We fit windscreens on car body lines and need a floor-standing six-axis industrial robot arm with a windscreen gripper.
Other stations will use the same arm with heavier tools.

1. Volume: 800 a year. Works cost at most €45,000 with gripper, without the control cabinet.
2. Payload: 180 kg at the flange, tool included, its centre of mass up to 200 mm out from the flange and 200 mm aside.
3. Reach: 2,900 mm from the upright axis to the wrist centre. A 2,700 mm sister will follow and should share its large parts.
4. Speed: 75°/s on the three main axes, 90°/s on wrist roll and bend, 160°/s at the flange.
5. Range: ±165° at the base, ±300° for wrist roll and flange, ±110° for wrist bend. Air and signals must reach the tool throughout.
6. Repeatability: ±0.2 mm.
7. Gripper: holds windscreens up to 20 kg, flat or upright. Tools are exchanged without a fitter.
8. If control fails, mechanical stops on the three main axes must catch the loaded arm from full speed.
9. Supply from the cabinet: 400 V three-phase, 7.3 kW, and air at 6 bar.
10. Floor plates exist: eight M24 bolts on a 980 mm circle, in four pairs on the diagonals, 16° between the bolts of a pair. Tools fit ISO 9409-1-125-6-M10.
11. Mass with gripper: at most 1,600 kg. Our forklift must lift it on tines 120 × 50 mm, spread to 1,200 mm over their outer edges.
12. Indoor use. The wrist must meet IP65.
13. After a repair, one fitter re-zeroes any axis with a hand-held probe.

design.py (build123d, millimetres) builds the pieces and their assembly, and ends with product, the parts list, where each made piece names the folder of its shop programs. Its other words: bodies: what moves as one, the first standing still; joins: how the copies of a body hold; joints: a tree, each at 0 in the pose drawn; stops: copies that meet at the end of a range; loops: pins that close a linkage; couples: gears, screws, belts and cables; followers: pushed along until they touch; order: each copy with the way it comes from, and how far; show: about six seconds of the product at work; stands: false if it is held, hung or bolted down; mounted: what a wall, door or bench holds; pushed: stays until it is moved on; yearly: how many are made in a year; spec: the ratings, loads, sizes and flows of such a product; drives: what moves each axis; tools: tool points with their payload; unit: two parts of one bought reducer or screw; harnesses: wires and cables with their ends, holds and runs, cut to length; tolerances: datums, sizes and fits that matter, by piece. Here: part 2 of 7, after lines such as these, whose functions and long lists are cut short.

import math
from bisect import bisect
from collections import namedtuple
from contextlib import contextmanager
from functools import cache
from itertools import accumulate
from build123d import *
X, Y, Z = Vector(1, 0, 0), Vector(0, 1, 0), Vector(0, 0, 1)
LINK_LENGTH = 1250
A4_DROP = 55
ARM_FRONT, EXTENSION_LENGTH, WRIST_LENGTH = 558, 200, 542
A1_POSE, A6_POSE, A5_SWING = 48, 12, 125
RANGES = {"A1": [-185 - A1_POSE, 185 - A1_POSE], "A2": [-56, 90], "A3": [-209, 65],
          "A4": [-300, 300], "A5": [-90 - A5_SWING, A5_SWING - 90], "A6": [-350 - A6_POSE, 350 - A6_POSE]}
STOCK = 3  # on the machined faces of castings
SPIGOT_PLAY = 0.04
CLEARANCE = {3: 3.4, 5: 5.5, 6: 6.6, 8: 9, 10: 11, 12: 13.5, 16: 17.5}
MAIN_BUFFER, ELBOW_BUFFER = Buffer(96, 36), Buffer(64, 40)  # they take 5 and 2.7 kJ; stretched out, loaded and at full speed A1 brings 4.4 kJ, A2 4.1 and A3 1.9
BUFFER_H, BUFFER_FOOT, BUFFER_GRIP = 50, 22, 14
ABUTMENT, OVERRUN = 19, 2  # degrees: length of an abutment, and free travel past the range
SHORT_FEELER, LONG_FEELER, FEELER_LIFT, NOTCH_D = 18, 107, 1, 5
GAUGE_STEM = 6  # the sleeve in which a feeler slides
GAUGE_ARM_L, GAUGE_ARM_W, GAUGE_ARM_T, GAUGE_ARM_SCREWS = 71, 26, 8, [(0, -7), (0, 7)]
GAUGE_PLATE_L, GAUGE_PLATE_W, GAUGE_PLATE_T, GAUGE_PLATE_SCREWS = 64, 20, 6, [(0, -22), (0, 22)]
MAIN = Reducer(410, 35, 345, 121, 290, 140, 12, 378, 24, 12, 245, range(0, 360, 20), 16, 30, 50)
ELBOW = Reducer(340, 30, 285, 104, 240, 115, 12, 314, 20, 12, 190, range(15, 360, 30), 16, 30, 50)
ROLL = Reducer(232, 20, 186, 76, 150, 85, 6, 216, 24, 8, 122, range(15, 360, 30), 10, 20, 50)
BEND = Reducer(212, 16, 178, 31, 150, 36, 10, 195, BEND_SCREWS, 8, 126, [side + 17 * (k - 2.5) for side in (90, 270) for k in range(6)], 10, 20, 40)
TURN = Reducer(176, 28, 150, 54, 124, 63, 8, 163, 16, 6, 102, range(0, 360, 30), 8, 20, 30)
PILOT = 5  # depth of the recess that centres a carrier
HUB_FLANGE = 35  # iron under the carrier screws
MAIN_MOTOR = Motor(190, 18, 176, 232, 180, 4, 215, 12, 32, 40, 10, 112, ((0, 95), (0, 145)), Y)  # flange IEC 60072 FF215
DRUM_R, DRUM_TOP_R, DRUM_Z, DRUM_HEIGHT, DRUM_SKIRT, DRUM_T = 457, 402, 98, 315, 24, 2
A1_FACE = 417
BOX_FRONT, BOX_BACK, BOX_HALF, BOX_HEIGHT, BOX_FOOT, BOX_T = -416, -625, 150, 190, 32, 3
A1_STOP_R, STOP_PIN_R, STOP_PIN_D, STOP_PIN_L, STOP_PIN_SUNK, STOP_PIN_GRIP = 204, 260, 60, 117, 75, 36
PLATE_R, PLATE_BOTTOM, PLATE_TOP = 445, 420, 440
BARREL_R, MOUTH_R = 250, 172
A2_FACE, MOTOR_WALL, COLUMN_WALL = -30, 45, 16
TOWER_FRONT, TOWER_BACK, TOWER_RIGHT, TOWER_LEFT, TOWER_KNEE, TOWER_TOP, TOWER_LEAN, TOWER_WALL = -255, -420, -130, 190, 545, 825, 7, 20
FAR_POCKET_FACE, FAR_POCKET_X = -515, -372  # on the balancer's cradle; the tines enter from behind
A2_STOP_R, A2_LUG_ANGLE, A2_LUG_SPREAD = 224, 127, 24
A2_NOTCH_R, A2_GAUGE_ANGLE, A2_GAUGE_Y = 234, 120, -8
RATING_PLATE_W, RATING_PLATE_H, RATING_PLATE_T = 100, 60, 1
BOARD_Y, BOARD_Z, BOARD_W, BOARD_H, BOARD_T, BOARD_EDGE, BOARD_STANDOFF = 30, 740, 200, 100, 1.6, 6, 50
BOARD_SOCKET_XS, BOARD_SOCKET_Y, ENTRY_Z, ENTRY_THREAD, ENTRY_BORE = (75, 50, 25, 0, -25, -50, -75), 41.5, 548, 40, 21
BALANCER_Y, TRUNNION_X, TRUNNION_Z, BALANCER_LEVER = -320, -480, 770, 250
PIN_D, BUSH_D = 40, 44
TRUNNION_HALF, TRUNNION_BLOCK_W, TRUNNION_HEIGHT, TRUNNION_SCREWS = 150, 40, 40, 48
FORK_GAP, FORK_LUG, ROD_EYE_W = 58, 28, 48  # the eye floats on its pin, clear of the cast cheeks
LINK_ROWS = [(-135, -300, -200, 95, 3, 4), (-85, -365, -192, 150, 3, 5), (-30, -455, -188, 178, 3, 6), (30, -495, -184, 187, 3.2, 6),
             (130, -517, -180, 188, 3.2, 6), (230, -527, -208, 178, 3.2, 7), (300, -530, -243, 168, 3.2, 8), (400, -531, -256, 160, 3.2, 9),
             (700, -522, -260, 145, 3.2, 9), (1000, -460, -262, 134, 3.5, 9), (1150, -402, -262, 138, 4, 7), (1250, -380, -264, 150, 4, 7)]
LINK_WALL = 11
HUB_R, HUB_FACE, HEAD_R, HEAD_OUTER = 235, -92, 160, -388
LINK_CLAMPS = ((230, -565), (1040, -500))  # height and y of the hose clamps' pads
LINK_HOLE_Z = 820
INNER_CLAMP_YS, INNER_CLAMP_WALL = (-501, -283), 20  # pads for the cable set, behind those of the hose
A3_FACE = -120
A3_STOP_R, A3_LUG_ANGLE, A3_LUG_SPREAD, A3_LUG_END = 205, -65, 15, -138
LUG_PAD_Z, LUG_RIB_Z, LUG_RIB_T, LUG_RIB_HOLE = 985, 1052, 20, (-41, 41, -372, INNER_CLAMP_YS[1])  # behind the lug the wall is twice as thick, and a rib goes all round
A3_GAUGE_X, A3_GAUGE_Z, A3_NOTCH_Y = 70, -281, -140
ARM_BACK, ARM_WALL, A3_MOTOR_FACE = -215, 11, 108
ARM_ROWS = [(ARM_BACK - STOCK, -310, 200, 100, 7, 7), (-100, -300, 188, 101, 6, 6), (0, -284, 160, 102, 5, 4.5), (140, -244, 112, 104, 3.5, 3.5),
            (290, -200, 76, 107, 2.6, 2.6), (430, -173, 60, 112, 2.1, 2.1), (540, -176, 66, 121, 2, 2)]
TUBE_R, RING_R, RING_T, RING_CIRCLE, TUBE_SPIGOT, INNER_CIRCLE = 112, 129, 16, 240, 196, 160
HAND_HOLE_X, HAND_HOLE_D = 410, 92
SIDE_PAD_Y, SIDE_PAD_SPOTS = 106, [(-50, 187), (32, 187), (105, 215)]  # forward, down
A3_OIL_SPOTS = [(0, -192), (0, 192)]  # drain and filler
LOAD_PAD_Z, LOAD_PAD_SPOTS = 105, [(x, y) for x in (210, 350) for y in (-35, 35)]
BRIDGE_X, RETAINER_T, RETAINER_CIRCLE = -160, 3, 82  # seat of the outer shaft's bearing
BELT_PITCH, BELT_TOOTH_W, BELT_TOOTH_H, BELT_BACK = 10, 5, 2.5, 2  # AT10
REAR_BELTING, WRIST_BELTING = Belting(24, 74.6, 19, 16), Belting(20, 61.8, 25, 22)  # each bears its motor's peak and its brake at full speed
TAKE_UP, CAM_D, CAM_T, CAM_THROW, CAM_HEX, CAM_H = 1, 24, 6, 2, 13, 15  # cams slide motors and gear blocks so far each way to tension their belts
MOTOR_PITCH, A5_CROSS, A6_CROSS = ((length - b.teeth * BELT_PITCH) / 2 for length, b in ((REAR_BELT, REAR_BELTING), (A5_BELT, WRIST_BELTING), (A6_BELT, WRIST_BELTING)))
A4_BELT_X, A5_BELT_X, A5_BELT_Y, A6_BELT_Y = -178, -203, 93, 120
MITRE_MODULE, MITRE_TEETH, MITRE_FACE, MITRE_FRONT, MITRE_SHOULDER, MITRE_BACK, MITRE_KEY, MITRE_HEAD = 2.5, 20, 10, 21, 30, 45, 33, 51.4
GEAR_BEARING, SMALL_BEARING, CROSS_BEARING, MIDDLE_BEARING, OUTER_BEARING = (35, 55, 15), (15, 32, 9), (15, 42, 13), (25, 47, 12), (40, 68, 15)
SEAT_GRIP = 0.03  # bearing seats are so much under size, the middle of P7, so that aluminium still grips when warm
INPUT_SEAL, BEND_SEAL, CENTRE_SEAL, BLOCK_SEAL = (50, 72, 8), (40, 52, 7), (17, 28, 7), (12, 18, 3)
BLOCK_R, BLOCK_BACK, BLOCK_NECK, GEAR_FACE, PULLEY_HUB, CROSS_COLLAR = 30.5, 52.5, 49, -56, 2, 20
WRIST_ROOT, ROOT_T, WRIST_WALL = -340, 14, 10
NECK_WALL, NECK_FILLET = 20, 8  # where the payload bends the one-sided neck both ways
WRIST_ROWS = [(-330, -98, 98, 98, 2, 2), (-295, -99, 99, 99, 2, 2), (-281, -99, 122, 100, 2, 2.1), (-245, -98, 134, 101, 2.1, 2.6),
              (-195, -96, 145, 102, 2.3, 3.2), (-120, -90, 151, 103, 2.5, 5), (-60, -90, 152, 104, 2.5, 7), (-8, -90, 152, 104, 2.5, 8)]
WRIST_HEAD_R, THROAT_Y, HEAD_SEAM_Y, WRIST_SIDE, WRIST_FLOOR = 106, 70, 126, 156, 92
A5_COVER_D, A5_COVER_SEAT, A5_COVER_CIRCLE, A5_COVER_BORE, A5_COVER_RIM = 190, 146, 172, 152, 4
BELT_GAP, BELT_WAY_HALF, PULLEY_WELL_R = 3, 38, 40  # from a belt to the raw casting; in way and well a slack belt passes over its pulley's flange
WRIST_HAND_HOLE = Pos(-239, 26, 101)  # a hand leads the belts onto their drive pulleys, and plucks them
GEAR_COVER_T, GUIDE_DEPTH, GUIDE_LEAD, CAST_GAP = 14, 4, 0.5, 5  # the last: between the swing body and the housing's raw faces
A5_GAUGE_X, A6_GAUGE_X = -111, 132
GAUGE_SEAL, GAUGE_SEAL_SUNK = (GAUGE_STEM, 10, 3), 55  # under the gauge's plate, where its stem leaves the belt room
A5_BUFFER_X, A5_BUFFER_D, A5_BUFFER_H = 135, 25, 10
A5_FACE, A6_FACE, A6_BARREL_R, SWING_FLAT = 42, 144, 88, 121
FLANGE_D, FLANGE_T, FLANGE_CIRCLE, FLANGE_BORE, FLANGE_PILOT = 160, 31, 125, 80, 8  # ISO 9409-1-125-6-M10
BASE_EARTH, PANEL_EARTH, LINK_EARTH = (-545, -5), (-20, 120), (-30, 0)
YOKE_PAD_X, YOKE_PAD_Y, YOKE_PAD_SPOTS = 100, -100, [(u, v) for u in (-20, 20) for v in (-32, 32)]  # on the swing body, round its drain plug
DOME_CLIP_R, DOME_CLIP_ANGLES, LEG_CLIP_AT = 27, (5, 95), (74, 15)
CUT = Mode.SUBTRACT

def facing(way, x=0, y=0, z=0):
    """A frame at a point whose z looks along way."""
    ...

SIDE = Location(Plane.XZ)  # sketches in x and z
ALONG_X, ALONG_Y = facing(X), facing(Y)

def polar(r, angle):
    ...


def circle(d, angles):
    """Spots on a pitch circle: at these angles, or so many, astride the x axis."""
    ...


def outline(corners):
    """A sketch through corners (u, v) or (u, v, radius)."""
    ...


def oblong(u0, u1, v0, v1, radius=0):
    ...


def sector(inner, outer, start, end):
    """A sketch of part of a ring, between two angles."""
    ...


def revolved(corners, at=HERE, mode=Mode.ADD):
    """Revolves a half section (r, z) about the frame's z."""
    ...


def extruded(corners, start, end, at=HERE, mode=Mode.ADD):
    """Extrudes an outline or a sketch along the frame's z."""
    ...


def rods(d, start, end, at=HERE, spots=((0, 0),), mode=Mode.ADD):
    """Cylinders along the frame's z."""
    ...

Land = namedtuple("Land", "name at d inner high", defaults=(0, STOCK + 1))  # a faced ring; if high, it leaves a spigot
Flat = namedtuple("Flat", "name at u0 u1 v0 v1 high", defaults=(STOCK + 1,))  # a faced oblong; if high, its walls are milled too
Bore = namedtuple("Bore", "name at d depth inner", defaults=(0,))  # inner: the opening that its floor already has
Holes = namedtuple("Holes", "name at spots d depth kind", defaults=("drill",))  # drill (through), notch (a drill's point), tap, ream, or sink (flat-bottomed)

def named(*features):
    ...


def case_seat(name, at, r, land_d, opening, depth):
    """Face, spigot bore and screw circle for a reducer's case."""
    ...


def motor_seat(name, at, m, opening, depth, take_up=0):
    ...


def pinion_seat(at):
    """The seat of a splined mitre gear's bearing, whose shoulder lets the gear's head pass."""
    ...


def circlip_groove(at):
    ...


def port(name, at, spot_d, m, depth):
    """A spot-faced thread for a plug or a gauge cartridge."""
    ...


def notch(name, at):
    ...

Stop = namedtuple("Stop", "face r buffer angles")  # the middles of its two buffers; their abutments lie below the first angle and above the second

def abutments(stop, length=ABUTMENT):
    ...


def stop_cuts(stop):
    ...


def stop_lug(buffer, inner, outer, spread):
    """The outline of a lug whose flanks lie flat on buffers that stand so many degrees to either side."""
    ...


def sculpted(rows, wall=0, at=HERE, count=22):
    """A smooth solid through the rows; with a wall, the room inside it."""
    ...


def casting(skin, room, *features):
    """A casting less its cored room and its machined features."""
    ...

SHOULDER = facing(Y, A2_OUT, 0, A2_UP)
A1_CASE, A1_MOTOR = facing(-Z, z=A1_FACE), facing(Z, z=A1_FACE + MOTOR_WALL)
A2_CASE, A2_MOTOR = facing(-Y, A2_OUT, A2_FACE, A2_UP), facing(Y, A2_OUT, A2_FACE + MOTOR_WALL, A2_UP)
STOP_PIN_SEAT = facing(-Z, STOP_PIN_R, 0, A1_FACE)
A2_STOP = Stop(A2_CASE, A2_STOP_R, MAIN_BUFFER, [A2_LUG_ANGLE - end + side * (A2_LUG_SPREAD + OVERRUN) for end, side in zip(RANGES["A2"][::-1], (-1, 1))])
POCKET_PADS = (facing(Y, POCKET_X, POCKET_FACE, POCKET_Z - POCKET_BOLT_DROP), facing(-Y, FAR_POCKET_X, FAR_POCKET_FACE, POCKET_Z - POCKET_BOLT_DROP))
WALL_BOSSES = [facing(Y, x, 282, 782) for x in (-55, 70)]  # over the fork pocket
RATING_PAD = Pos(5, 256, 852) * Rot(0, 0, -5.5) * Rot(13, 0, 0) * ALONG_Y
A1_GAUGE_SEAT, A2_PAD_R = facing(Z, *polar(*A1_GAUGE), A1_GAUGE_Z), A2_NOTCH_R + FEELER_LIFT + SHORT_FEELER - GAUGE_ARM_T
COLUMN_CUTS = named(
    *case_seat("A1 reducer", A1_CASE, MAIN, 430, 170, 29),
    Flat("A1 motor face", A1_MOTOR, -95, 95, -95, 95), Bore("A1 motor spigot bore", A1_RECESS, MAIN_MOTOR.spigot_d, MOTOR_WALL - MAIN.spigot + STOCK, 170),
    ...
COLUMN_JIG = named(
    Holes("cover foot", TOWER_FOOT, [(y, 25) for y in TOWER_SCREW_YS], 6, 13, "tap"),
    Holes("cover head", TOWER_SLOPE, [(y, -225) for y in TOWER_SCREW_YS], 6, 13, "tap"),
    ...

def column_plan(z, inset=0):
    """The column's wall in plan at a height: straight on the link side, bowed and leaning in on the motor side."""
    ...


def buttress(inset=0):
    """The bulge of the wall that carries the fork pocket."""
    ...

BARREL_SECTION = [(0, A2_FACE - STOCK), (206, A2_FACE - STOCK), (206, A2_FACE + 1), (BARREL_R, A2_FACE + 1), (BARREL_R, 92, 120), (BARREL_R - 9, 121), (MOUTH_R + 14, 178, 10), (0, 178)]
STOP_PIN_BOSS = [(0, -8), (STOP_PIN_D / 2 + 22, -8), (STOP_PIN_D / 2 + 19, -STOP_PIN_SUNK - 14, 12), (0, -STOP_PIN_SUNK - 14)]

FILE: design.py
@cache
def column_skin():
    pad = TRUNNION_Z - TRUNNION_HEIGHT + STOCK
    inner, outer = BALANCER_Y + TRUNNION_HALF, BALANCER_Y - TRUNNION_HALF
    with BuildPart() as tower:
        top_back = TOWER_BACK + (TOWER_TOP - TOWER_KNEE) * math.tan(math.radians(TOWER_LEAN))
        extruded([(TOWER_FRONT - 1, PLATE_BOTTOM), (TOWER_FRONT - 1, TOWER_TOP, 45), (top_back, TOWER_TOP), (TOWER_BACK, TOWER_KNEE), (TOWER_BACK, PLATE_BOTTOM)], -TOWER_LEFT, -TOWER_RIGHT, SIDE)
        fillet([e for side in tower.faces().filter_by(Axis.Y) for e in side.edges() if e.center().X > top_back + 10 and e.center().Z > PLATE_TOP], 14)
    with BuildPart() as cradle:  # carries the balancer's trunnions
        extruded([(TOWER_RIGHT - 3, PLATE_BOTTOM + 4), (-230, PLATE_BOTTOM + 4, 150), (outer - 42, 555, 190), (outer - 42, pad), (outer - 2, pad),
                  (outer - 2, 580, 130), (inner + 2, 580, 130), (inner + 2, pad), (TOWER_RIGHT - 3, pad)], TRUNNION_X - 68, TRUNNION_X + 68, ALONG_X)
        extruded([(TOWER_RIGHT - 25, 446, 12), (-225, 446, 120), (-450, 556, 8), (TOWER_RIGHT - 25, 556, 12)], TRUNNION_X - 80, TRUNNION_X + 48, ALONG_X, CUT)
        extruded([(TOWER_BACK + 30, TOWER_RIGHT + 8), (TOWER_BACK + 30, TOWER_RIGHT - 4), (TOWER_BACK + 3, TOWER_RIGHT - 4), (TOWER_BACK + 3, inner + 4), (TOWER_BACK + 45, inner + 4),
                  (TOWER_BACK + 75, TOWER_RIGHT + 8)], PLATE_BOTTOM + 6, pad - 12)
        extruded([(TOWER_BACK + 4, inner + 8), (TOWER_BACK + 4, inner - 110), (TOWER_BACK + 14, inner - 110), (TOWER_BACK + 62, TOWER_RIGHT - 12)], PLATE_TOP - 9, 574)
        extruded(oblong(TOWER_BACK + 1, TOWER_BACK + 35, TOWER_RIGHT - 10, TOWER_RIGHT + 7), PLATE_BOTTOM + 6, TOWER_KNEE)
        extruded([(TOWER_BACK + 1, TOWER_KNEE), (TOWER_BACK + 35, TOWER_KNEE), (TOWER_BACK + 35, pad - 12), (TOWER_BACK + 27, pad - 12)], -TOWER_RIGHT - 7, 10 - TOWER_RIGHT, SIDE)
    with BuildPart() as skin:
        loft([column_plan(z) for z in (PLATE_BOTTOM + 5, 700, 1000)])
        add(buttress())
        fillet([e for e in skin.edges(Select.NEW) if e.center().Z > PLATE_TOP], 30)
        revolved([(0, A1_FACE - STOCK), (208, A1_FACE - STOCK), (210, PLATE_BOTTOM), (PLATE_R, PLATE_BOTTOM), (PLATE_R - 1, PLATE_TOP, 8), (0, PLATE_TOP)])
        extruded([(320, 980), (60, 968, 500), (-170, 875, 400), (-290, 742), (-290, 1100), (320, 1100)], -400, 400, SIDE, CUT)  # the walls fall toward the tower
        revolved(BARREL_SECTION, SHOULDER)
        abutments(A2_STOP)
        revolved([(0, -10), (13, -10), (11, STOCK), (0, STOCK)], A1_GAUGE_SEAT)
        rods(STOP_PIN_D + 24, -10, STOCK, STOP_PIN_SEAT)
        revolved(STOP_PIN_BOSS, STOP_PIN_SEAT)
        extruded(oblong(-174, 89, -130, 24, 15), -25, STOCK, POCKET_PADS[0])
        extruded([(FAR_POCKET_FACE - STOCK, 548), (FAR_POCKET_FACE - STOCK, 712), (outer - 20, 712), (outer + 8, 590), (outer + 8, 548)], TRUNNION_X - 66, TRUNNION_X + 66, ALONG_X)
        for at in WALL_BOSSES:
            revolved([(0, -40), (27, -40), (25, 0, 4), (14, 0), (12, 4, 2), (0, 4)], at)
        extruded(oblong(-RATING_PLATE_W / 2 - 3, RATING_PLATE_W / 2 + 3, -RATING_PLATE_H / 2 - 3, RATING_PLATE_H / 2 + 3, 6), -12, 0, RATING_PAD)
        ledge = Pos(-212, 258, PLATE_TOP) * Rot(0, 0, 38)  # at the wall's foot, beside the hose
        extrude(ledge * Pos(0, 0, -2) * outline(oblong(-36, 36, -20, 28, 8)), 26, dir=Z, taper=3)
        for at in (ledge * Pos(0, 8, 27), Pos(280, 150, 972)):  # the foundry's locating bosses, on the ledge and on the barrel
            revolved([(0, -38), (16, -38), (13, 0, 2), (0, 0)], at)
        add([tower.part, cradle.part])
        revolved([(0, 0), (17, 0), (14, 14, 4), (0, 14)], facing(Y, -335, TOWER_LEFT - 5, 745))
    return skin.part


@cache
def column_room():
    floor = A1_FACE + MOTOR_WALL + STOCK
    with BuildPart() as well:  # the A1 motor stands in it
        loft([column_plan(z, COLUMN_WALL) for z in (PLATE_TOP + 2, 710, 1005)])
        add(buttress(COLUMN_WALL))
        revolved([(0, 400), (215, 400), (205, floor - 4, 6), (0, floor - 4)], mode=CUT)
        extruded(oblong(-94, 94, -94, 94, 26), 400, floor, mode=CUT)
        rods(2 * BARREL_R - 6, A2_FACE, 260, SHOULDER, mode=CUT)
        revolved(STOP_PIN_BOSS, STOP_PIN_SEAT, CUT)
        rods(40, -25, 0, POCKET_PADS[0], COLUMN_CUTS["near pocket screws"].spots, CUT)
    with BuildPart() as room:
        add(well.part)
        wall = A2_FACE + MOTOR_WALL + STOCK
        revolved([(0, wall), (BARREL_R - 22, wall, 12), (BARREL_R - 22, 104, 40), (MOUTH_R, 160, 8), (MOUTH_R, 275), (0, 275)], SHOULDER)
        extruded(oblong(82, 186, 585, 690, 25), 90, 240, ALONG_X)  # way for the A2 cables
        extruded(oblong(TOWER_RIGHT + TOWER_WALL, TOWER_LEFT - TOWER_WALL, 395, TOWER_TOP - TOWER_WALL - 5, 12), -455, TOWER_FRONT - TOWER_WALL, ALONG_X)  # niche and cable slot
        extruded(oblong(TOWER_RIGHT + 40, TOWER_LEFT - 40, 400, 500, 12), TOWER_FRONT - 30, TOWER_FRONT - 12, ALONG_X)  # where the conduits cross
        extruded(oblong(TOWER_RIGHT - 1, TOWER_LEFT + 5, 400, 460), -455, TOWER_BACK, ALONG_X)
        extruded(oblong(-430, -325, 445, 505, 14), -TOWER_LEFT - 5, -TOWER_LEFT + 30, SIDE)  # outlet of the supply hose
        extruded(oblong(-345, -277, 441, 520, 14), -TOWER_RIGHT - 30, -TOWER_RIGHT + 5, SIDE)  # outlet of the cable set
        rods(ENTRY_THREAD + 24, TOWER_FRONT - 30, TOWER_FRONT + 10, ALONG_X, [(BOARD_Y, ENTRY_Z)])
        rods(STOP_PIN_D - 2 * STOCK, STOCK - STOP_PIN_SUNK, 10, STOP_PIN_SEAT)
        extruded(oblong(-215, -115, 550, 650, 40), 95, 135, SIDE)  # cable window
        rods(MAIN_MOTOR.spigot_d - 2 * STOCK, 400, floor + 5)
        rods(120, -40, wall + 5, SHOULDER)
        for at in WALL_BOSSES:  # cored from behind
            revolved([(0, -45), (26, -45), (16, -18, 6), (0, -18)], at)
        for at in (A1_CASE, A2_CASE):
            rods(MAIN.body_d - 2 * STOCK, STOCK - MAIN.spigot - 1, 10, at)
    return room.part


def make_column():
    return casting(column_skin(), column_room(), *COLUMN_CUTS.values(), *COLUMN_JIG.values())


# ======== Link arm ========
LINK_LOFT = Location(Plane((0, 0, 0), x_dir=Z, z_dir=-X))
HUB_SEAT = facing(Y, 0, A2_FACE - MAIN.length + PILOT, 0)
HUB_BACK = facing(-Y, 0, A2_FACE - MAIN.length - HUB_FLANGE, 0)
HEAD_SEAT = facing(Y, 0, A3_FACE - ELBOW.length + PILOT, LINK_LENGTH)
HEAD_BACK = facing(-Y, 0, A3_FACE - ELBOW.length - HUB_FLANGE, LINK_LENGTH)
ELBOW_AXIS = facing(Y, z=LINK_LENGTH)
FORK_SIDE = facing(-Y, -BALANCER_LEVER, BALANCER_Y - FORK_GAP / 2 - FORK_LUG, 0)
PIN_SCREWS = circle(62, (135, 225))
HOSE_PADS = [facing(-Y, 0, y, z) for z, y in LINK_CLAMPS]
CABLE_PADS = [facing(side, 0, y, z) for side, y, (z, _) in zip((Y, -Y), INNER_CLAMP_YS, LINK_CLAMPS)]
CABLE_CLAMP_SCREW = CABLE_PADS[1] * facing(-Z, z=-INNER_CLAMP_WALL)
A3_NOTCH = facing(Y, A3_GAUGE_X, A3_NOTCH_Y, LINK_LENGTH + A3_GAUGE_Z)
A2_NOTCH = Rot(0, -A2_GAUGE_ANGLE, 0) * facing(X, A2_NOTCH_R, A2_GAUGE_Y - GAUGE_ARM_L)
LINK_JIG = [notch("A2 notch", A2_NOTCH), notch("A3 notch", A3_NOTCH)]
LINK_CUTS = named(
    Land("hub face", HUB_SEAT, 340, MAIN.carrier_d - 10), Bore("hub pilot", HUB_SEAT, MAIN.carrier_d, PILOT, 190),
    Holes("hub screws", HUB_SEAT, circle(MAIN.out_circle, MAIN.out_angles), 17.5, PILOT + HUB_FLANGE + 4),
    Land("head face", HEAD_SEAT, 310, ELBOW.carrier_d - 10), Bore("head pilot", HEAD_SEAT, ELBOW.carrier_d, PILOT, 140),
    Holes("head screws", HEAD_SEAT, circle(ELBOW.out_circle, ELBOW.out_angles), 17.5, PILOT + HUB_FLANGE + 4),
    Holes("hub screw seats", HUB_BACK, circle(MAIN.out_circle, MAIN.out_angles), 27, 0, "sink"),
    Holes("head screw seats", HEAD_BACK, circle(ELBOW.out_circle, ELBOW.out_angles), 27, 0, "sink"),
    Holes("notch face of A3", A3_NOTCH, [(0, 0)], 46, 0, "sink"),
    Flat("notch face of A2", facing(Y, y=HUB_FACE + 3) * Rot(0, 0, -A2_GAUGE_ANGLE), A2_NOTCH_R, A2_NOTCH_R + 22, -20, 20, 20),  # its inner wall
    Land("balancer pin face", FORK_SIDE, 84, 30), Bore("balancer pin bore", FORK_SIDE, PIN_D, FORK_GAP + 2 * FORK_LUG + 1),
    *port("earth stud", HEAD_BACK * Pos(*LINK_EARTH), 22, 8, 14),
    Holes("pin screws", FORK_SIDE, PIN_SCREWS, 6, 14, "tap"),
    Holes("hose clamp 1 spot face", HOSE_PADS[0], [(0, 0)], 50, 0, "sink"), Holes("hose clamp 1", HOSE_PADS[0], [(0, 0)], CLEARANCE[8], 65), *port("hose clamp 2", HOSE_PADS[1], 50, 8, 18),
    Holes("cable clamp spot face", CABLE_CLAMP_SCREW, [(0, 0)], 18, 0, "sink"), Holes("cable clamp", CABLE_CLAMP_SCREW, [(0, 0)], CLEARANCE[8], INNER_CLAMP_WALL + 1))


@cache
def link_skin():
    seat = HEAD_SEAT.position.Y + STOCK
    with BuildPart() as skin:
        add(sculpted(LINK_ROWS, at=LINK_LOFT))
        revolved([(0, HUB_FACE), (HUB_R, HUB_FACE, 4), (HUB_R, -158), (HUB_R - 3, -161), (HUB_R - 5, -218, 30), (194, -248, 50), (168, -290), (0, -290)], ALONG_Y)
        revolved([(0, seat), (148, seat), (HEAD_R, -262, 20), (HEAD_R, HEAD_OUTER, 30), (0, HEAD_OUTER)], ELBOW_AXIS)
        for side in (-1, 1):  # fork for the balancer's rod
            middle = -BALANCER_Y + side * (FORK_GAP + FORK_LUG) / 2
            extruded([(-120, -62), (-BALANCER_LEVER - 48, -44, 44), (-BALANCER_LEVER - 48, 32, 44), (-140, 150)], middle - FORK_LUG / 2, middle + FORK_LUG / 2, SIDE)
        rods(78, -5, STOCK, FORK_SIDE)
        lug = outline(stop_lug(MAIN_BUFFER, 200, 260, A2_LUG_SPREAD)) & sector(209, A2_NOTCH_R - STOCK, -A2_LUG_SPREAD, A2_LUG_SPREAD)
        extruded(lug, 8 - A2_FACE, 8 - HUB_FACE, SIDE * Rot(0, 0, A2_LUG_ANGLE))  # A2 stop lug
        extruded(oblong(-7, 7, -7, 7, 2), -8, STOCK, A2_NOTCH)
        tip = stop_lug(ELBOW_BUFFER, A3_STOP_R - 22, A3_STOP_R + 22, A3_LUG_SPREAD)
        roots = [(y, oblong(HEAD_R - 15, A3_STOP_R + 26 + blend, -63 - 2 * blend, 28 + blend / 3), 14 + blend) for y, blend in ((-246, 0), (-256, 4), (-263, 14), (-280, 15))]
        loft([Pos(0, y, LINK_LENGTH) * SIDE * Rot(0, 0, A3_LUG_ANGLE) * outline([(*corner, radius) for corner in corners])
              for y, corners, radius in ((A3_LUG_END, tip, 6), (A3_FACE - BUFFER_H - 8, tip, 6), *roots)], ruled=True)  # A3 stop lug
        revolved([(0, -132), (36, -132), (36, -124), (23.5, -124, 12), (20, STOCK, 2), (0, STOCK)], A3_NOTCH)
        revolved([(0, -10), (34, -10), (32, 3, 2), (0, 3)], facing(Y, 0, -261, LINK_HOLE_Z + 125))  # round pad
        revolved([(0, -14), (32, -14), (9, 6, 8), (0, 6)], Rot(0, 30, 0) * facing(X, HUB_R - 5, -195))  # boss on the hub
        for z, y in LINK_CLAMPS:
            revolved([(0, -70), (34, -70), (23, STOCK - 1), (0, STOCK)], facing(-Y, 0, y, z))
    return skin.part


@cache
def link_room():
    hub, head = HUB_BACK.position.Y - 2, HEAD_BACK.position.Y - 2
    with BuildPart() as hollow:
        add(sculpted(LINK_ROWS[3:], LINK_WALL, LINK_LOFT))
        rods(2 * HUB_R - 20, hub - 4, 0, ALONG_Y, mode=CUT)
        rods(46, -30, 0, CABLE_PADS[0], mode=CUT)
        extruded(oblong(-160, 160, INNER_CLAMP_YS[1], -250), LUG_PAD_Z, LINK_LENGTH + 1, mode=CUT)
        extruded(outline(oblong(-160, 160, -500, -250)) - outline(oblong(*LUG_RIB_HOLE, 22)), LUG_RIB_Z - LUG_RIB_T / 2, LUG_RIB_Z + LUG_RIB_T / 2, mode=CUT)
    with BuildPart() as room:
        add(hollow.part)
        revolved([(0, hub), (HUB_R - 34, hub, 6), (HUB_R - 38, -222, 6), (154, -256, 15), (156, -540), (0, -540)], ALONG_Y)  # scoop over the hub screws
        revolved([(0, head), (135, head, 10), (135, HEAD_OUTER + 28, 10), (126, HEAD_OUTER + 16), (126, -420), (0, -420)], ELBOW_AXIS)  # dish over the head screws
        seat = HUB_SEAT.position.Y + STOCK
        revolved([(0, HUB_FACE + 5), (208, HUB_FACE + 5), (206, seat - 4, 10), (168, seat - 4), (166, seat), (142, seat), (142, seat - PILOT),
                  (100, seat - PILOT), (92, seat - 25, 8), (0, seat - 25)], ALONG_Y)
        revolved([(0, 8), (117, 8), (117, STOCK - PILOT), (75, STOCK - PILOT), (68, -22, 8), (0, -22)], HEAD_SEAT)
        rods(50, -290, -240, facing(Y, z=LINK_HOLE_Z))
    return room.part


def make_link_arm():
    return casting(link_skin(), link_room(), *LINK_CUTS.values(), *LINK_JIG)


# ======== Arm, extension and A4 housing ========
ARM_LOFT = SIDE
A4_AXIS = facing(X, z=-A4_DROP)
A3_CASE, A3_MOTOR = facing(-Y, y=A3_FACE), facing(Y, y=A3_MOTOR_FACE)
ARM_NOSE, ARM_TAIL = facing(X, ARM_FRONT, 0, -A4_DROP), facing(-X, ARM_BACK, 0, -A4_DROP)
BRIDGE = facing(-X, BRIDGE_X, 0, -A4_DROP)
A3_SEAL = A3_CASE * Pos(0, 0, -ELBOW.spigot - 1)
A3_STOP = Stop(A3_CASE, A3_STOP_R, ELBOW_BUFFER, [(A3_LUG_ANGLE + end + side * (A3_LUG_SPREAD + OVERRUN)) % 360 for end, side in zip(RANGES["A3"], (-1, 1))])
A3_GAUGE, GAUGE_EAR_T = facing(Y, A3_GAUGE_X, A3_NOTCH_Y + FEELER_LIFT + SHORT_FEELER, A3_GAUGE_Z), 12
SIDE_PAD = facing(Y, y=SIDE_PAD_Y)
BELT_HOLES = [Pos(-135, 0, 192) * Rot(0, 6, 0), Pos(-135, 0, -303) * Rot(0, 175, 0)]  # a hand leads each rear belt onto its pulley, and plucks it
MOTOR_PLATE_SPOTS = [(u, v) for u in (-84, 84) for v in (-172, -86, 86, 172)]

ARM_CUTS = named(
    *case_seat("A3 reducer", A3_CASE, ELBOW, ELBOW.flange_d + 12, 56, 29),
    Bore("input seal bore", A3_SEAL, *INPUT_SEAL[1:], 56),
    *stop_cuts(A3_STOP),
    Flat("A3 motor face", A3_MOTOR, -110, 110, -110, 110), *motor_seat("A3 motor", A3_MOTOR, MAIN_MOTOR, 140, 27),
    Land("nose", ARM_NOSE, 2 * RING_R + 8, 170), Bore("nose pilot", ARM_NOSE, TUBE_SPIGOT, PILOT + 1, 170),
    Holes("nose screws", ARM_NOSE, circle(RING_CIRCLE, 20), 8, 17, "tap"),
    Flat("tail face", ARM_TAIL, -110, 110, -265, 265), Holes("tail screws", ARM_TAIL, MOTOR_PLATE_SPOTS, 8, 26, "tap"),
    Land("bridge face", BRIDGE, 106, 50), Bore("shaft bearing seat", BRIDGE, OUTER_BEARING[1] - SEAT_GRIP, OUTER_BEARING[2], 56),
    Holes("bridge screws", BRIDGE, circle(RETAINER_CIRCLE, 4), 6, 13, "tap"),
    Holes("load pads", facing(Z, z=LOAD_PAD_Z), LOAD_PAD_SPOTS, 36, 0, "sink"),
    Holes("load screws", facing(Z, z=LOAD_PAD_Z), LOAD_PAD_SPOTS, 10, 24, "tap"),
    Holes("A3 oil plug seats", A3_CASE * Pos(0, 0, -STOCK), A3_OIL_SPOTS, 27, 0, "sink"), Holes("A3 oil plugs", A3_CASE * Pos(0, 0, -STOCK), A3_OIL_SPOTS, 18, 17, "tap"),
    Holes("A3 gauge", A3_GAUGE * facing(-Z, z=-GAUGE_EAR_T), [(0, 0)], 8, GAUGE_EAR_T + STOCK + 3, "tap"), Holes("gauge seat", A3_GAUGE, [(0, 0)], 22, 0, "sink"),
    Holes("side pads", SIDE_PAD, SIDE_PAD_SPOTS, 34, 0, "sink"), Holes("side pad screws", SIDE_PAD, SIDE_PAD_SPOTS, 8, 18, "tap"))


@cache
def arm_skin():
    with BuildPart() as skin:
        add(sculpted(ARM_ROWS, at=ARM_LOFT))
        revolved([(0, 505), (110, 505), (RING_R, 532, 8), (RING_R, ARM_FRONT + STOCK), (0, ARM_FRONT + STOCK)], A4_AXIS)
        revolved([(0, STOCK), (ELBOW.flange_d / 2 + 2, STOCK), (ELBOW.flange_d / 2 + 4, -38, 12), (105, -105), (0, -105)], A3_CASE)
        extruded(sector(140, A3_STOP_R + 24, *A3_STOP.angles), -40, -1, A3_CASE)
        abutments(A3_STOP, ABUTMENT + 2)  # back to back, as one
        for _, v in A3_OIL_SPOTS:
            extruded(oblong(-21, 21, *sorted((0.6 * v, 1.11 * v)), 20), -38, -1, A3_CASE)
        ear, tip = A3_GAUGE.position.Y, A3_GAUGE_Z - 16
        extruded([(-85, -165), (-101, -165), (ear - GAUGE_EAR_T, -240, 20), (ear - GAUGE_EAR_T, tip, 4), (ear + STOCK, tip, 4), (ear + STOCK, -250, 10), (-78, -222)], A3_GAUGE_X - 18, A3_GAUGE_X + 18, ALONG_X)
        loft([A3_MOTOR * Pos(0, 0, z) * outline(oblong(-half, half, -half, half, 28)) for z, half in ((-50, 106), (STOCK, 100))])
        for u, v in LOAD_PAD_SPOTS:
            revolved([(0, -55), (21, -55), (15, STOCK), (0, STOCK)], Pos(u, v, LOAD_PAD_Z))
        for u, v in SIDE_PAD_SPOTS:
            revolved([(0, -45), (21, -45), (14, STOCK), (0, STOCK)], SIDE_PAD * Pos(u, v))
        for x, y, z in ((275, 74, 52), (275, 86, -163)):  # the foundry's locating bosses
            revolved([(0, -40), (17, -40), (12, 0, 3), (0, 0)], facing(Y, x, y, z))
    return skin.part


@cache
def arm_room():
    with BuildPart() as hollow:
        add(sculpted([(ARM_BACK + 22, *ARM_ROWS[0][1:]), *ARM_ROWS[1:-1], (525, -166, 56, 111, 2, 2)], ARM_WALL, ARM_LOFT))
        rods(ELBOW.flange_d, -36, 0, A3_CASE, mode=CUT)
        extruded(oblong(-98, 98, -98, 98, 28), -32, 0, A3_MOTOR, CUT)
        extruded(oblong(-110, 110, -36, 36), -21, -3, BRIDGE, CUT)
        rods(100, -22, STOCK, BRIDGE, mode=CUT)
        rods(26, -28, 0, SIDE_PAD, SIDE_PAD_SPOTS, CUT)
        extruded(oblong(-21, 21, -214, 214, 20), -38, 0, A3_CASE, CUT)
        rods(26, LOAD_PAD_Z - 36, LOAD_PAD_Z, spots=LOAD_PAD_SPOTS, mode=CUT)
    with BuildPart() as room:
        add(hollow.part)
        extruded(oblong(-72, 72, -222, 222, 40), -30, 10, ARM_TAIL)
        revolved([(0, -45), (89, -45), (89, STOCK - PILOT - 1), (TUBE_SPIGOT / 2 - STOCK, STOCK - PILOT - 1), (TUBE_SPIGOT / 2 - STOCK, 10), (0, 10)], ARM_NOSE)
        rods(60, -30, 10, BRIDGE)
        rods(ELBOW.body_d - 2 * STOCK, STOCK - ELBOW.spigot - 1, 10, A3_CASE)
        revolved([(0, 0), (32, 0), (32, -26), (98, -26, 6), (112, -45), (0, -45)], A3_CASE)
        for _, v in A3_OIL_SPOTS:  # oil ways under the reducer's flange
            way = [(112, -8), (138, -8), (138, -16), (abs(v) + 11, -16), (abs(v) + 11, -29, 4), (120, -29, 4)]
            extruded(way, -11, 11, A3_CASE * Rot(0, 0, 90 - math.copysign(90, v)) * ALONG_X)
        for at in BELT_HOLES:
            rods(HAND_HOLE_D, -25, 10, at)
        rods(170, -40, 10, A3_MOTOR)
        rods(HAND_HOLE_D, 60, 125, facing(Y, HAND_HOLE_X, 0, -A4_DROP))
    return room.part


def make_arm():
    return casting(arm_skin(), arm_room(), *ARM_CUTS.values())


TUBE_TAIL, EXTENSION_NOSE = facing(-Z), facing(Z, z=EXTENSION_LENGTH)
TAIL_SPIGOT = (Land("spigot end", TUBE_TAIL * Pos(0, 0, PILOT), TUBE_SPIGOT + 12, 130), Land("tail face", TUBE_TAIL, 2 * RING_R + 8, TUBE_SPIGOT - SPIGOT_PLAY, PILOT + 1))
TAIL_SECTION = [(0, -PILOT - STOCK), (TUBE_SPIGOT / 2 + STOCK, -PILOT - STOCK), (TUBE_SPIGOT / 2 + STOCK, -STOCK)]
EXTENSION_CUTS = named(
    *TAIL_SPIGOT, Holes("tail screws", TUBE_TAIL, circle(RING_CIRCLE, 20), 9, RING_T + 4),
    Land("nose", EXTENSION_NOSE, 2 * TUBE_R + 10, 180), Bore("nose pilot", EXTENSION_NOSE, TUBE_SPIGOT, PILOT, 130),
    Holes("nose screws", EXTENSION_NOSE, circle(INNER_CIRCLE, 16), 9, PILOT + RING_T + 3),
    Holes("shelf screw seats", facing(-Z, z=EXTENSION_LENGTH - PILOT - RING_T), circle(INNER_CIRCLE, 16), 16, 0, "sink"),
    Holes("tail screw seats", facing(Z, z=RING_T), circle(RING_CIRCLE, 20), 15, 0, "sink"))


@cache
def extension_skin():
    with BuildPart() as skin:
        revolved([*TAIL_SECTION, (RING_R, -STOCK), (RING_R, RING_T + 1.6), (TUBE_R - 5, RING_T + 2.8, 4), (TUBE_R, EXTENSION_LENGTH + STOCK), (0, EXTENSION_LENGTH + STOCK)])
    return skin.part


@cache
def extension_room():
    shelf, pilot = EXTENSION_LENGTH - PILOT - RING_T - 2, EXTENSION_LENGTH - PILOT + STOCK
    with BuildPart() as room:
        revolved([(0, -15), (89, -15), (89, 15), (96, 35), (100, shelf, 6), (69, shelf), (69, pilot), (TUBE_SPIGOT / 2 - STOCK, pilot),
                  (TUBE_SPIGOT / 2 - STOCK, EXTENSION_LENGTH + 10), (0, EXTENSION_LENGTH + 10)])
    return room.part


def make_arm_extension():
    return casting(extension_skin(), extension_room(), *EXTENSION_CUTS.values())


A4_SEAT = WRIST_LENGTH + WRIST_ROOT - ROLL.length  # from the housing's tail to the carrier
A4_RIM, A4_WEB = WRIST_LENGTH + WRIST_ROOT - ROLL.flange_t - 2, 14
A4_GAUGE_X, A4_GAUGE_ANGLE = -388, -30
A4_HOUSING_CUTS = named(
    *TAIL_SPIGOT, Holes("tail screws", Rot(0, 0, -A4_GAUGE_ANGLE) * TUBE_TAIL * Pos(0, 0, PILOT), circle(INNER_CIRCLE, 16), 8, 18, "tap"),
    Holes("carrier screw seats", facing(-Z, z=A4_SEAT - A4_WEB), circle(ROLL.out_circle, ROLL.out_angles), 18, 0, "sink"),
    Land("rim", facing(Z, z=A4_RIM), 2 * TUBE_R + 14, 180),
    Land("web", facing(Z, z=A4_SEAT + PILOT), 176, ROLL.carrier_d - 14), Bore("carrier pilot", facing(Z, z=A4_SEAT + PILOT), ROLL.carrier_d, PILOT, 80),
    Holes("carrier screws", facing(Z, z=A4_SEAT), circle(ROLL.out_circle, ROLL.out_angles), 11, A4_WEB + 1),
    *port("A4 gauge", facing(X, TUBE_R, 0, WRIST_LENGTH + A4_GAUGE_X), 28, 8, 14))


@cache
def a4_housing_skin():
    with BuildPart() as skin:
        revolved([*TAIL_SECTION, (TUBE_R, -STOCK), (ROLL.flange_d / 2 - 1, A4_RIM + STOCK), (0, A4_RIM + STOCK)])
    return skin.part


@cache
def a4_housing_room():
    back, front = A4_SEAT - A4_WEB - 2, A4_SEAT + PILOT + STOCK
    with BuildPart() as room:
        revolved([(0, -15), (71, -15), (71, 14), (102, 14, 8), (103, back, 8), (44, back), (44, front - PILOT), (72, front - PILOT), (72, front), (85, front),
                  (87, front - 5), (102, front - 5, 5), (101, A4_RIM + 10), (0, A4_RIM + 10)])
    return room.part


def make_a4_housing():
    return casting(a4_housing_skin(), a4_housing_room(), *A4_HOUSING_CUTS.values())


# ======== Wrist housing and swing body ========
A4_CASE = facing(-X, WRIST_ROOT)
GEAR_SIDE, COVER_SIDE, THROAT_SIDE = facing(-Y, y=GEAR_FACE), facing(Y, y=WRIST_SIDE), facing(-Y, y=THROAT_Y)
COVER_SEAT, A4_SEAL = facing(Y, y=A5_COVER_SEAT), A4_CASE * Pos(0, 0, -ROLL.spigot - 1)
A5_GAUGE_PAD = facing(Y, A5_GAUGE_X, A5_FACE + FEELER_LIFT + LONG_FEELER - GAUGE_PLATE_T)
A6_GAUGE_PAD = facing(Y, A6_GAUGE_X, FLANGE_D / 2 + FEELER_LIFT + SHORT_FEELER - GAUGE_ARM_T)
A5_BUFFER_SEATS = [Rot(0, side * A5_SWING, 0) * facing(Z * side, A5_BUFFER_X, 0, -side * (A6_BARREL_R + 2 + A5_BUFFER_H)) for side in (-1, 1)]
A4_OIL_SPOTS, A4_OIL_Y, ROOT_DOWEL = [(-292, -66), (-292, 66)], -30, (-ROLL.case_circle / 2, 0)
A5_CARRIER_Y = A5_FACE + BEND.length
GEAR_COVER_SPOTS = [(x, z) for x in (-292, -245, -200, -152) for z in (-42, 42)]
GEAR_COVER_DOWELS = [(-268, 42), (-176, -42)]
WRIST_JIG = [Holes("buffer stud", at, [(0, 0)], 6, 12, "tap") for at in A5_BUFFER_SEATS]
WRIST_CUTS = named(
    Land("root", A4_CASE, ROLL.flange_d + 10, ROLL.body_d - 10), Bore("root spigot bore", A4_CASE, ROLL.body_d, ROLL.spigot + 1, 56),
    Bore("root seal bore", A4_SEAL, *INPUT_SEAL[1:], 56),
    Holes("root screws", A4_CASE, circle(ROLL.case_circle, ROLL.case_angles), 9, ROOT_T + 3), Holes("root dowel", A4_CASE, [ROOT_DOWEL], 8, 11, "ream"),
    Land("back of the flange", facing(X, WRIST_ROOT + ROOT_T), ROLL.flange_d + 10, ROLL.case_circle - 15),
    Flat("gear cover face", GEAR_SIDE, -307, -105, -105, 105), Holes("gear cover screws", GEAR_SIDE, GEAR_COVER_SPOTS, 6, 19, "tap"),
    Holes("gear cover dowels", GEAR_SIDE, GEAR_COVER_DOWELS, 6, 12, "ream"), Holes("A4 oil plugs", GEAR_SIDE, A4_OIL_SPOTS, 18, 18, "tap"),
    Bore("reducer recess", THROAT_SIDE, BEND.body_d + 4, 4.5, 140),
    Bore("carrier pilot", THROAT_SIDE * Pos(0, 0, -4.5), BEND.carrier_d, A5_CARRIER_Y - THROAT_Y - 4.5, 66),
    Holes("carrier screws", facing(-Y, y=A5_CARRIER_Y), circle(BEND.out_circle, BEND.out_angles), 11, WRIST_FLOOR - A5_CARRIER_Y + 4),
    Bore("cover recess", COVER_SIDE, A5_COVER_D + 1, WRIST_SIDE - A5_COVER_SEAT, 140), Bore("cover bore", COVER_SEAT, A5_COVER_BORE, 16, A5_COVER_BORE),
    Land("carrier screw face", facing(Y, y=WRIST_FLOOR), 146, 60),
    Holes("cover screws", COVER_SEAT, circle(A5_COVER_CIRCLE, 24), 6, 18, "tap"),
    Flat("A5 gauge recess", A5_GAUGE_PAD, -GAUGE_PLATE_W / 2 - 1, GAUGE_PLATE_W / 2 + 1, -GAUGE_PLATE_L / 2 - 1, GAUGE_PLATE_L / 2 + 1, 13),
    Holes("A5 gauge screws", A5_GAUGE_PAD, GAUGE_PLATE_SCREWS, 5, 13, "tap"), Holes("A5 gauge hole", A5_GAUGE_PAD, [(0, 0)], GAUGE_SEAL[1] + 1, 13),
    Holes("A5 gauge seal seat", A5_GAUGE_PAD, [(0, 0)], GAUGE_SEAL[1], GAUGE_SEAL_SUNK + GAUGE_SEAL[2] + 1, "ream"), Holes("A5 gauge stem hole", A5_GAUGE_PAD, [(0, 0)], GAUGE_STEM + 1, 76))


def throat(grow=0):
    """Cuts the room in which the swing body turns."""
    nose = 41 - grow
    apex, (back, high) = -A6_CROSS + nose / math.sin(math.radians(A5_SWING)), polar(160, 180 - A5_SWING)
    with BuildPart() as room:
        extruded([(apex, 0, nose), (apex - back, -high), (130, -high), (130, high), (apex - back, high)], -THROAT_Y - grow, 150, SIDE)
        fillet(room.faces().sort_by(Axis.Y)[-1].edges(), NECK_FILLET)
    add(room.part, mode=CUT)


def scallops(grow=0):
    """Cuts room for the swing body's flange and gauge at both ends of A5."""
    for angle in (-A5_SWING, A5_SWING):
        at, r, floor = Rot(0, angle, 0), A6_BARREL_R + CAST_GAP + grow, SWING_FLAT - CAST_GAP - grow
        revolved([(0, floor), (r, floor, NECK_FILLET), (r, 300), (0, 300)], at * ALONG_X, CUT)
        rods(2 * (68 + grow), 50, SWING_FLAT, at * ALONG_X, [(0, math.copysign(A6_BARREL_R + CAST_GAP - 69, -angle))], CUT)
        half = GAUGE_ARM_W / 2 + CAST_GAP + grow
        extruded(oblong(SWING_FLAT - A6_GAUGE_X - CAST_GAP - grow + 0.5, 100, -half, half, NECK_FILLET), -20, GAUGE_ARM_T + 5 + CAST_GAP + grow, at * A6_GAUGE_PAD, CUT)


@cache
def wrist_skin():
    with BuildPart() as skin:
        add(sculpted(WRIST_ROWS, count=32))
        revolved([(0, 60), (WRIST_HEAD_R - 1, 60), (WRIST_HEAD_R - 1, HEAD_SEAM_Y), (WRIST_HEAD_R, HEAD_SEAM_Y), (WRIST_HEAD_R, WRIST_SIDE, 7), (0, WRIST_SIDE)], ALONG_Y)
        revolved([(0, -28), (HAND_HOLE_D / 2 + 7, -28), (HAND_HOLE_D / 2 + 6, 0, 2), (0, 0)], WRIST_HAND_HOLE)
        throat()
        scallops()
        extruded([(-316, -120), (-308, GEAR_FACE - STOCK), (0, GEAR_FACE - STOCK), (0, -120)], -150, 150, mode=CUT)
        for at in A5_BUFFER_SEATS:
            rods(A5_BUFFER_D + 5, 0, 15, at, mode=CUT)
        rods(ROLL.flange_d, WRIST_ROOT - STOCK, WRIST_ROOT + ROOT_T + 2, ALONG_X)
    return skin.part


@cache
def wrist_room():
    with BuildPart() as hollow:
        neck = [(x, right, left, half + WRIST_WALL - NECK_WALL, *fullness) for x, right, left, half, *fullness in WRIST_ROWS[3:-1]]
        add(sculpted([(-316, *WRIST_ROWS[0][1:]), (-292, *WRIST_ROWS[1][1:]), *neck], WRIST_WALL))
        throat(NECK_WALL)
        scallops(NECK_WALL)
        extruded(oblong(-340, 0, -120, GEAR_FACE + 12), -150, 150, mode=CUT)
        rods(2 * WRIST_HEAD_R - 6, 0, 200, ALONG_Y, mode=CUT)
        extruded(oblong(-18, 20, -42, 42, 12), -6, 20, A5_GAUGE_PAD, CUT)
        rods(13, -11, 0, A5_GAUGE_PAD, GAUGE_PLATE_SCREWS, CUT)
        for at in A5_BUFFER_SEATS:
            rods(A5_BUFFER_D + 18, -20, 10, at, mode=CUT)
        rods(17, -26, 0, GEAR_SIDE, GEAR_COVER_SPOTS, CUT)
        rods(16, -18, 0, GEAR_SIDE, GEAR_COVER_DOWELS, CUT)
        for x, z in A4_OIL_SPOTS:
            rods(46, WRIST_ROOT, x + 22, ALONG_X, [(A4_OIL_Y, z)], CUT)
    with BuildSketch() as window:  # in the floor under the A5 belt; it ends inside the pilot, so that the carrier closes the belt room
        Circle(BEND.carrier_d / 2 - STOCK)
        add(outline(oblong(-BEND.carrier_d / 2, 0, STOCK - BELT_WAY_HALF, BELT_WAY_HALF - STOCK)), mode=Mode.INTERSECT)
        fillet(window.vertices().group_by(Axis.X)[0], NECK_FILLET)
    with BuildPart() as room:
        add(hollow.part)
        half = BLOCK_R + 2.5
        extruded([(-A5_CROSS - BLOCK_BACK - 3, -half, 3), (half - A6_CROSS, -half, half - 0.5), (half - A6_CROSS, half, half - 0.5), (-A5_CROSS - BLOCK_BACK - 3, half, 3)], WRIST_BELTING.face / 2 - A5_BELT_Y - 1, 70, SIDE)  # gear blocks
        for cross, y in ((A5_CROSS, A5_BELT_Y), (A6_CROSS, A6_BELT_Y)):
            r, roof = WRIST_BELTING.d / 2 + BELT_BACK + TAKE_UP + BELT_GAP, WRIST_BELTING.face / 2 + BELT_GAP
            revolved([(0, -20), (r, -20), (r, roof, 4), (0, roof)], facing(Y, -cross, y))
        extruded(oblong(-A6_CROSS - 20, 0, -BELT_WAY_HALF, BELT_WAY_HALF, 10), -A6_BELT_Y - WRIST_BELTING.width / 2 - BELT_GAP, -A5_CARRIER_Y - 2, SIDE)  # belts
        extruded(oblong(half + 1 - A6_CROSS, -82, -20, 20, NECK_FILLET), -THROAT_Y - NECK_WALL, -THROAT_Y - STOCK, SIDE, CUT)  # the full wall runs on between the strands, round the gauge's hole
        rods(HAND_HOLE_D, -35, 10, WRIST_HAND_HOLE)
        revolved([(0, 60), (88, 60), (88, THROAT_Y + 1.5), (72, THROAT_Y + 1.5), (72, A5_CARRIER_Y - STOCK), (PULLEY_WELL_R, A5_CARRIER_Y - STOCK), (PULLEY_WELL_R, WRIST_FLOOR + 2), (96, WRIST_FLOOR + 2, 6),
                  (96, A5_COVER_SEAT - 15, 6), (73, A5_COVER_SEAT - 15), (73, A5_COVER_SEAT + STOCK), (92.5, A5_COVER_SEAT + STOCK), (92.5, 165), (0, 165)], ALONG_Y)
        extruded(window.sketch, -90, -65, SIDE)
        rods(INPUT_SEAL[1] - 8, -30, 5, A4_CASE)
        for x, z in A4_OIL_SPOTS:  # oil ways to the A4 reducer
            rods(26, WRIST_ROOT, x + 12, ALONG_X, [(A4_OIL_Y, z)])
        rods(ROLL.body_d - 2 * STOCK, STOCK - ROLL.spigot - 1, 10, A4_CASE)
    return room.part


def make_wrist_housing():
    seal = WRIST_CUTS["A5 gauge seal seat"]
    with BuildPart() as housing:
        add(casting(wrist_skin(), wrist_room(), *WRIST_CUTS.values(), *WRIST_JIG))
        revolved([(0, -seal.d / 2 * math.tan(math.radians(20))), (seal.d / 2, 0), (0, 0)], seal.at * Pos(0, 0, -seal.depth), CUT)  # the drill's point leads the stem into its hole
    return housing.part


A5_CASE, A6_CASE = facing(Y, y=A5_FACE), facing(X, A6_FACE)
CENTRE_SEAT, A5_NOTCH = facing(Y, y=-MITRE_SHOULDER), facing(Y, A5_GAUGE_X, A5_FACE)
YOKE_PAD = facing(-Y, YOKE_PAD_X, YOKE_PAD_Y)
DOME_TIP = Location(Plane((0, -117, 0), x_dir=Z, z_dir=-Y))
DOME_CLIP_SPOTS = circle(2 * DOME_CLIP_R, DOME_CLIP_ANGLES)
PINION_BOSS, PINION_BOSS_D, PINION_BOSS_L = facing(X, BLOCK_BACK), 68, 27
SWING_CUTS = named(
    *case_seat("A5 reducer", A5_CASE, BEND, 215, 160, 17),
    Bore("gear bearing seat", CENTRE_SEAT, GEAR_BEARING[1] - SEAT_GRIP, GEAR_BEARING[2], 44),
    pinion_seat(PINION_BOSS)._replace(inner=44), Bore("pinion room", PINION_BOSS, MITRE_HEAD + 0.4, PINION_BOSS_L + 1, 44),
    Flat("A5 side of the pinion's boss", A5_CASE * Pos(0, 0, -BEND.spigot - 1), 15, BLOCK_BACK + 10, -22, 22),
    *case_seat("A6 reducer", A6_CASE, TURN, 190, 130, 15),
    Flat("A5 clearance", facing(Y, y=THROAT_Y - CAST_GAP), 80, SWING_FLAT, -72, 72), Holes("A5 notch face", A5_NOTCH, [(0, 0)], 26, 0, "sink"),
    *port("oil filler", facing(-Y, y=DOME_TIP.position.Y), 26, 18, 15), *port("oil drain", facing(-Y, YOKE_PAD_X, -A6_BARREL_R - 4), 26, 18, 19),
    Holes("yoke pads", YOKE_PAD, YOKE_PAD_SPOTS, 22, 0, "sink"), Holes("yoke screws", YOKE_PAD, YOKE_PAD_SPOTS, 8, 15, "tap"),
    Holes("clip pads", DOME_TIP, DOME_CLIP_SPOTS, 26, 0, "sink"), Holes("clip screws", DOME_TIP, DOME_CLIP_SPOTS, 6, 11, "tap"),
    Holes("A6 gauge pad", A6_GAUGE_PAD, [(0, 0)], 40, 0, "sink"), Holes("A6 gauge screws", A6_GAUGE_PAD, GAUGE_ARM_SCREWS, 5, 10, "tap"))
SWING_JIG = [notch("A5 notch", A5_NOTCH)]


@cache
def swing_skin():
    with BuildPart() as skin:
        revolved([(0, 10), (A6_BARREL_R - 4, 10, 30), (A6_BARREL_R, 110), (A6_BARREL_R, A6_FACE + STOCK), (0, A6_FACE + STOCK)], ALONG_X)
        revolved([(0, 120), (WRIST_HEAD_R, 120), (WRIST_HEAD_R, 18, 30), (76, -62, 150), (36, -118, 25), (0, -119)], ALONG_Y)
        fillet(skin.edges(Select.NEW), 20)
        revolved([(0, A5_FACE + STOCK), (WRIST_HEAD_R + CAST_GAP - 1, A5_FACE + STOCK), (WRIST_HEAD_R + CAST_GAP, 130), (0, 130)], ALONG_Y, CUT)
        extruded(oblong(0, SWING_FLAT, THROAT_Y - CAST_GAP + STOCK, 130), -120, 120, mode=CUT)  # passes the wrist housing's side
        extruded(oblong(-4, 12, -9, 9, 3), -14, STOCK, A5_NOTCH)
        extruded(oblong(-9, 9, -GAUGE_ARM_W / 2, GAUGE_ARM_W / 2, 3), -8, STOCK, A6_GAUGE_PAD)
        revolved([(0, -12), (19, -12), (16, 2), (0, 2)], SWING_CUTS["oil drain"].at)
        for spot in YOKE_PAD_SPOTS:
            revolved([(0, -25), (11, -25), (9, STOCK), (0, STOCK)], YOKE_PAD * Pos(spot))
        for spot in DOME_CLIP_SPOTS:
            revolved([(0, -16), (11, -16), (9, STOCK), (0, STOCK)], DOME_TIP * Pos(spot))
        revolved([(0, -6), (18, -6), (14, 0.3), (0, 0.3)], facing(Z, 98, 0, A6_BARREL_R))  # locating boss
    return skin.part


@cache
def swing_room():
    with BuildPart() as barrel:
        revolved([(0, 20), (74, 20, 25), (78, 108, 10), (69, 118), (69, A6_FACE - 6), (72, A6_FACE - 6), (72, A6_FACE + 10), (0, A6_FACE + 10)], ALONG_X)
        rods(2 * WRIST_HEAD_R + 22, 15, 120, ALONG_Y, mode=CUT)
        extruded(oblong(0, SWING_FLAT + 7, THROAT_Y - CAST_GAP - 8, 130), -120, 120, mode=CUT)
    with BuildPart() as room:
        revolved([(0, A5_FACE + 10), (86, A5_FACE + 10), (86, A5_FACE - 10), (83, A5_FACE - 10), (83, 18), (92, 6, 8), (68, -58, 140), (32, -105, 15), (0, -105)], ALONG_Y)
        add(barrel.part)
        extruded(oblong(-24, 24, -110, 110), -18, -4, CENTRE_SEAT, CUT)  # bridge for the centre shaft's bearing
        rods(70, -20, 0, CENTRE_SEAT, mode=CUT)
        extruded(oblong(-22, 14, -110, 110), -20, -8, PINION_BOSS, CUT)  # bridge for the A6 gear's bearing; the oil passes on both sides of it
        rods(PINION_BOSS_D, -PINION_BOSS_L, 0, PINION_BOSS, mode=CUT)
        rods(48, -30, 10, CENTRE_SEAT)
        rods(46, -PINION_BOSS_L - 5, 5, PINION_BOSS)
        extruded(oblong(0, MITRE_SHOULDER + 1, -16, 16), -1, 70, CENTRE_SEAT)  # the centre shaft's bearing passes
        rods(64, 56, 130, ALONG_X)  # the A6 gear passes
        rods(17, -20, 0, DOME_TIP, DOME_CLIP_SPOTS, CUT)
    return room.part


def make_swing_body():
    with BuildPart() as body:
        add(casting(swing_skin(), swing_room(), *SWING_CUTS.values(), *SWING_JIG))
        circlip_groove(PINION_BOSS)
    return body.part


# ======== Sheet pieces ========
Bent = namedtuple("Bent", "path t radius")  # the underside as (x, z) corners; the metal lies to the left of the way
Spun = namedtuple("Spun", "path t")  # the mandrel as (r, z) corners, from the centre hole outward
BOX_DEPTH = BOX_FRONT - BOX_BACK
BOX_BENT = Bent([(-BOX_HALF - BOX_FOOT, 0), (-BOX_HALF, 0), (-BOX_HALF, BOX_HEIGHT), (BOX_HALF, BOX_HEIGHT), (BOX_HALF, 0), (BOX_HALF + BOX_FOOT, 0)], BOX_T, BOX_T)
PANEL_BENT = Bent([(-BOX_HALF, 35), (-BOX_HALF, 0), (BOX_HALF, 0), (BOX_HALF, 35)], BOX_T, BOX_T)
COVER_FOOT, SLOT_R = PLATE_BOTTOM + 4 - TOWER_KNEE, DRUM_TOP_R - 16
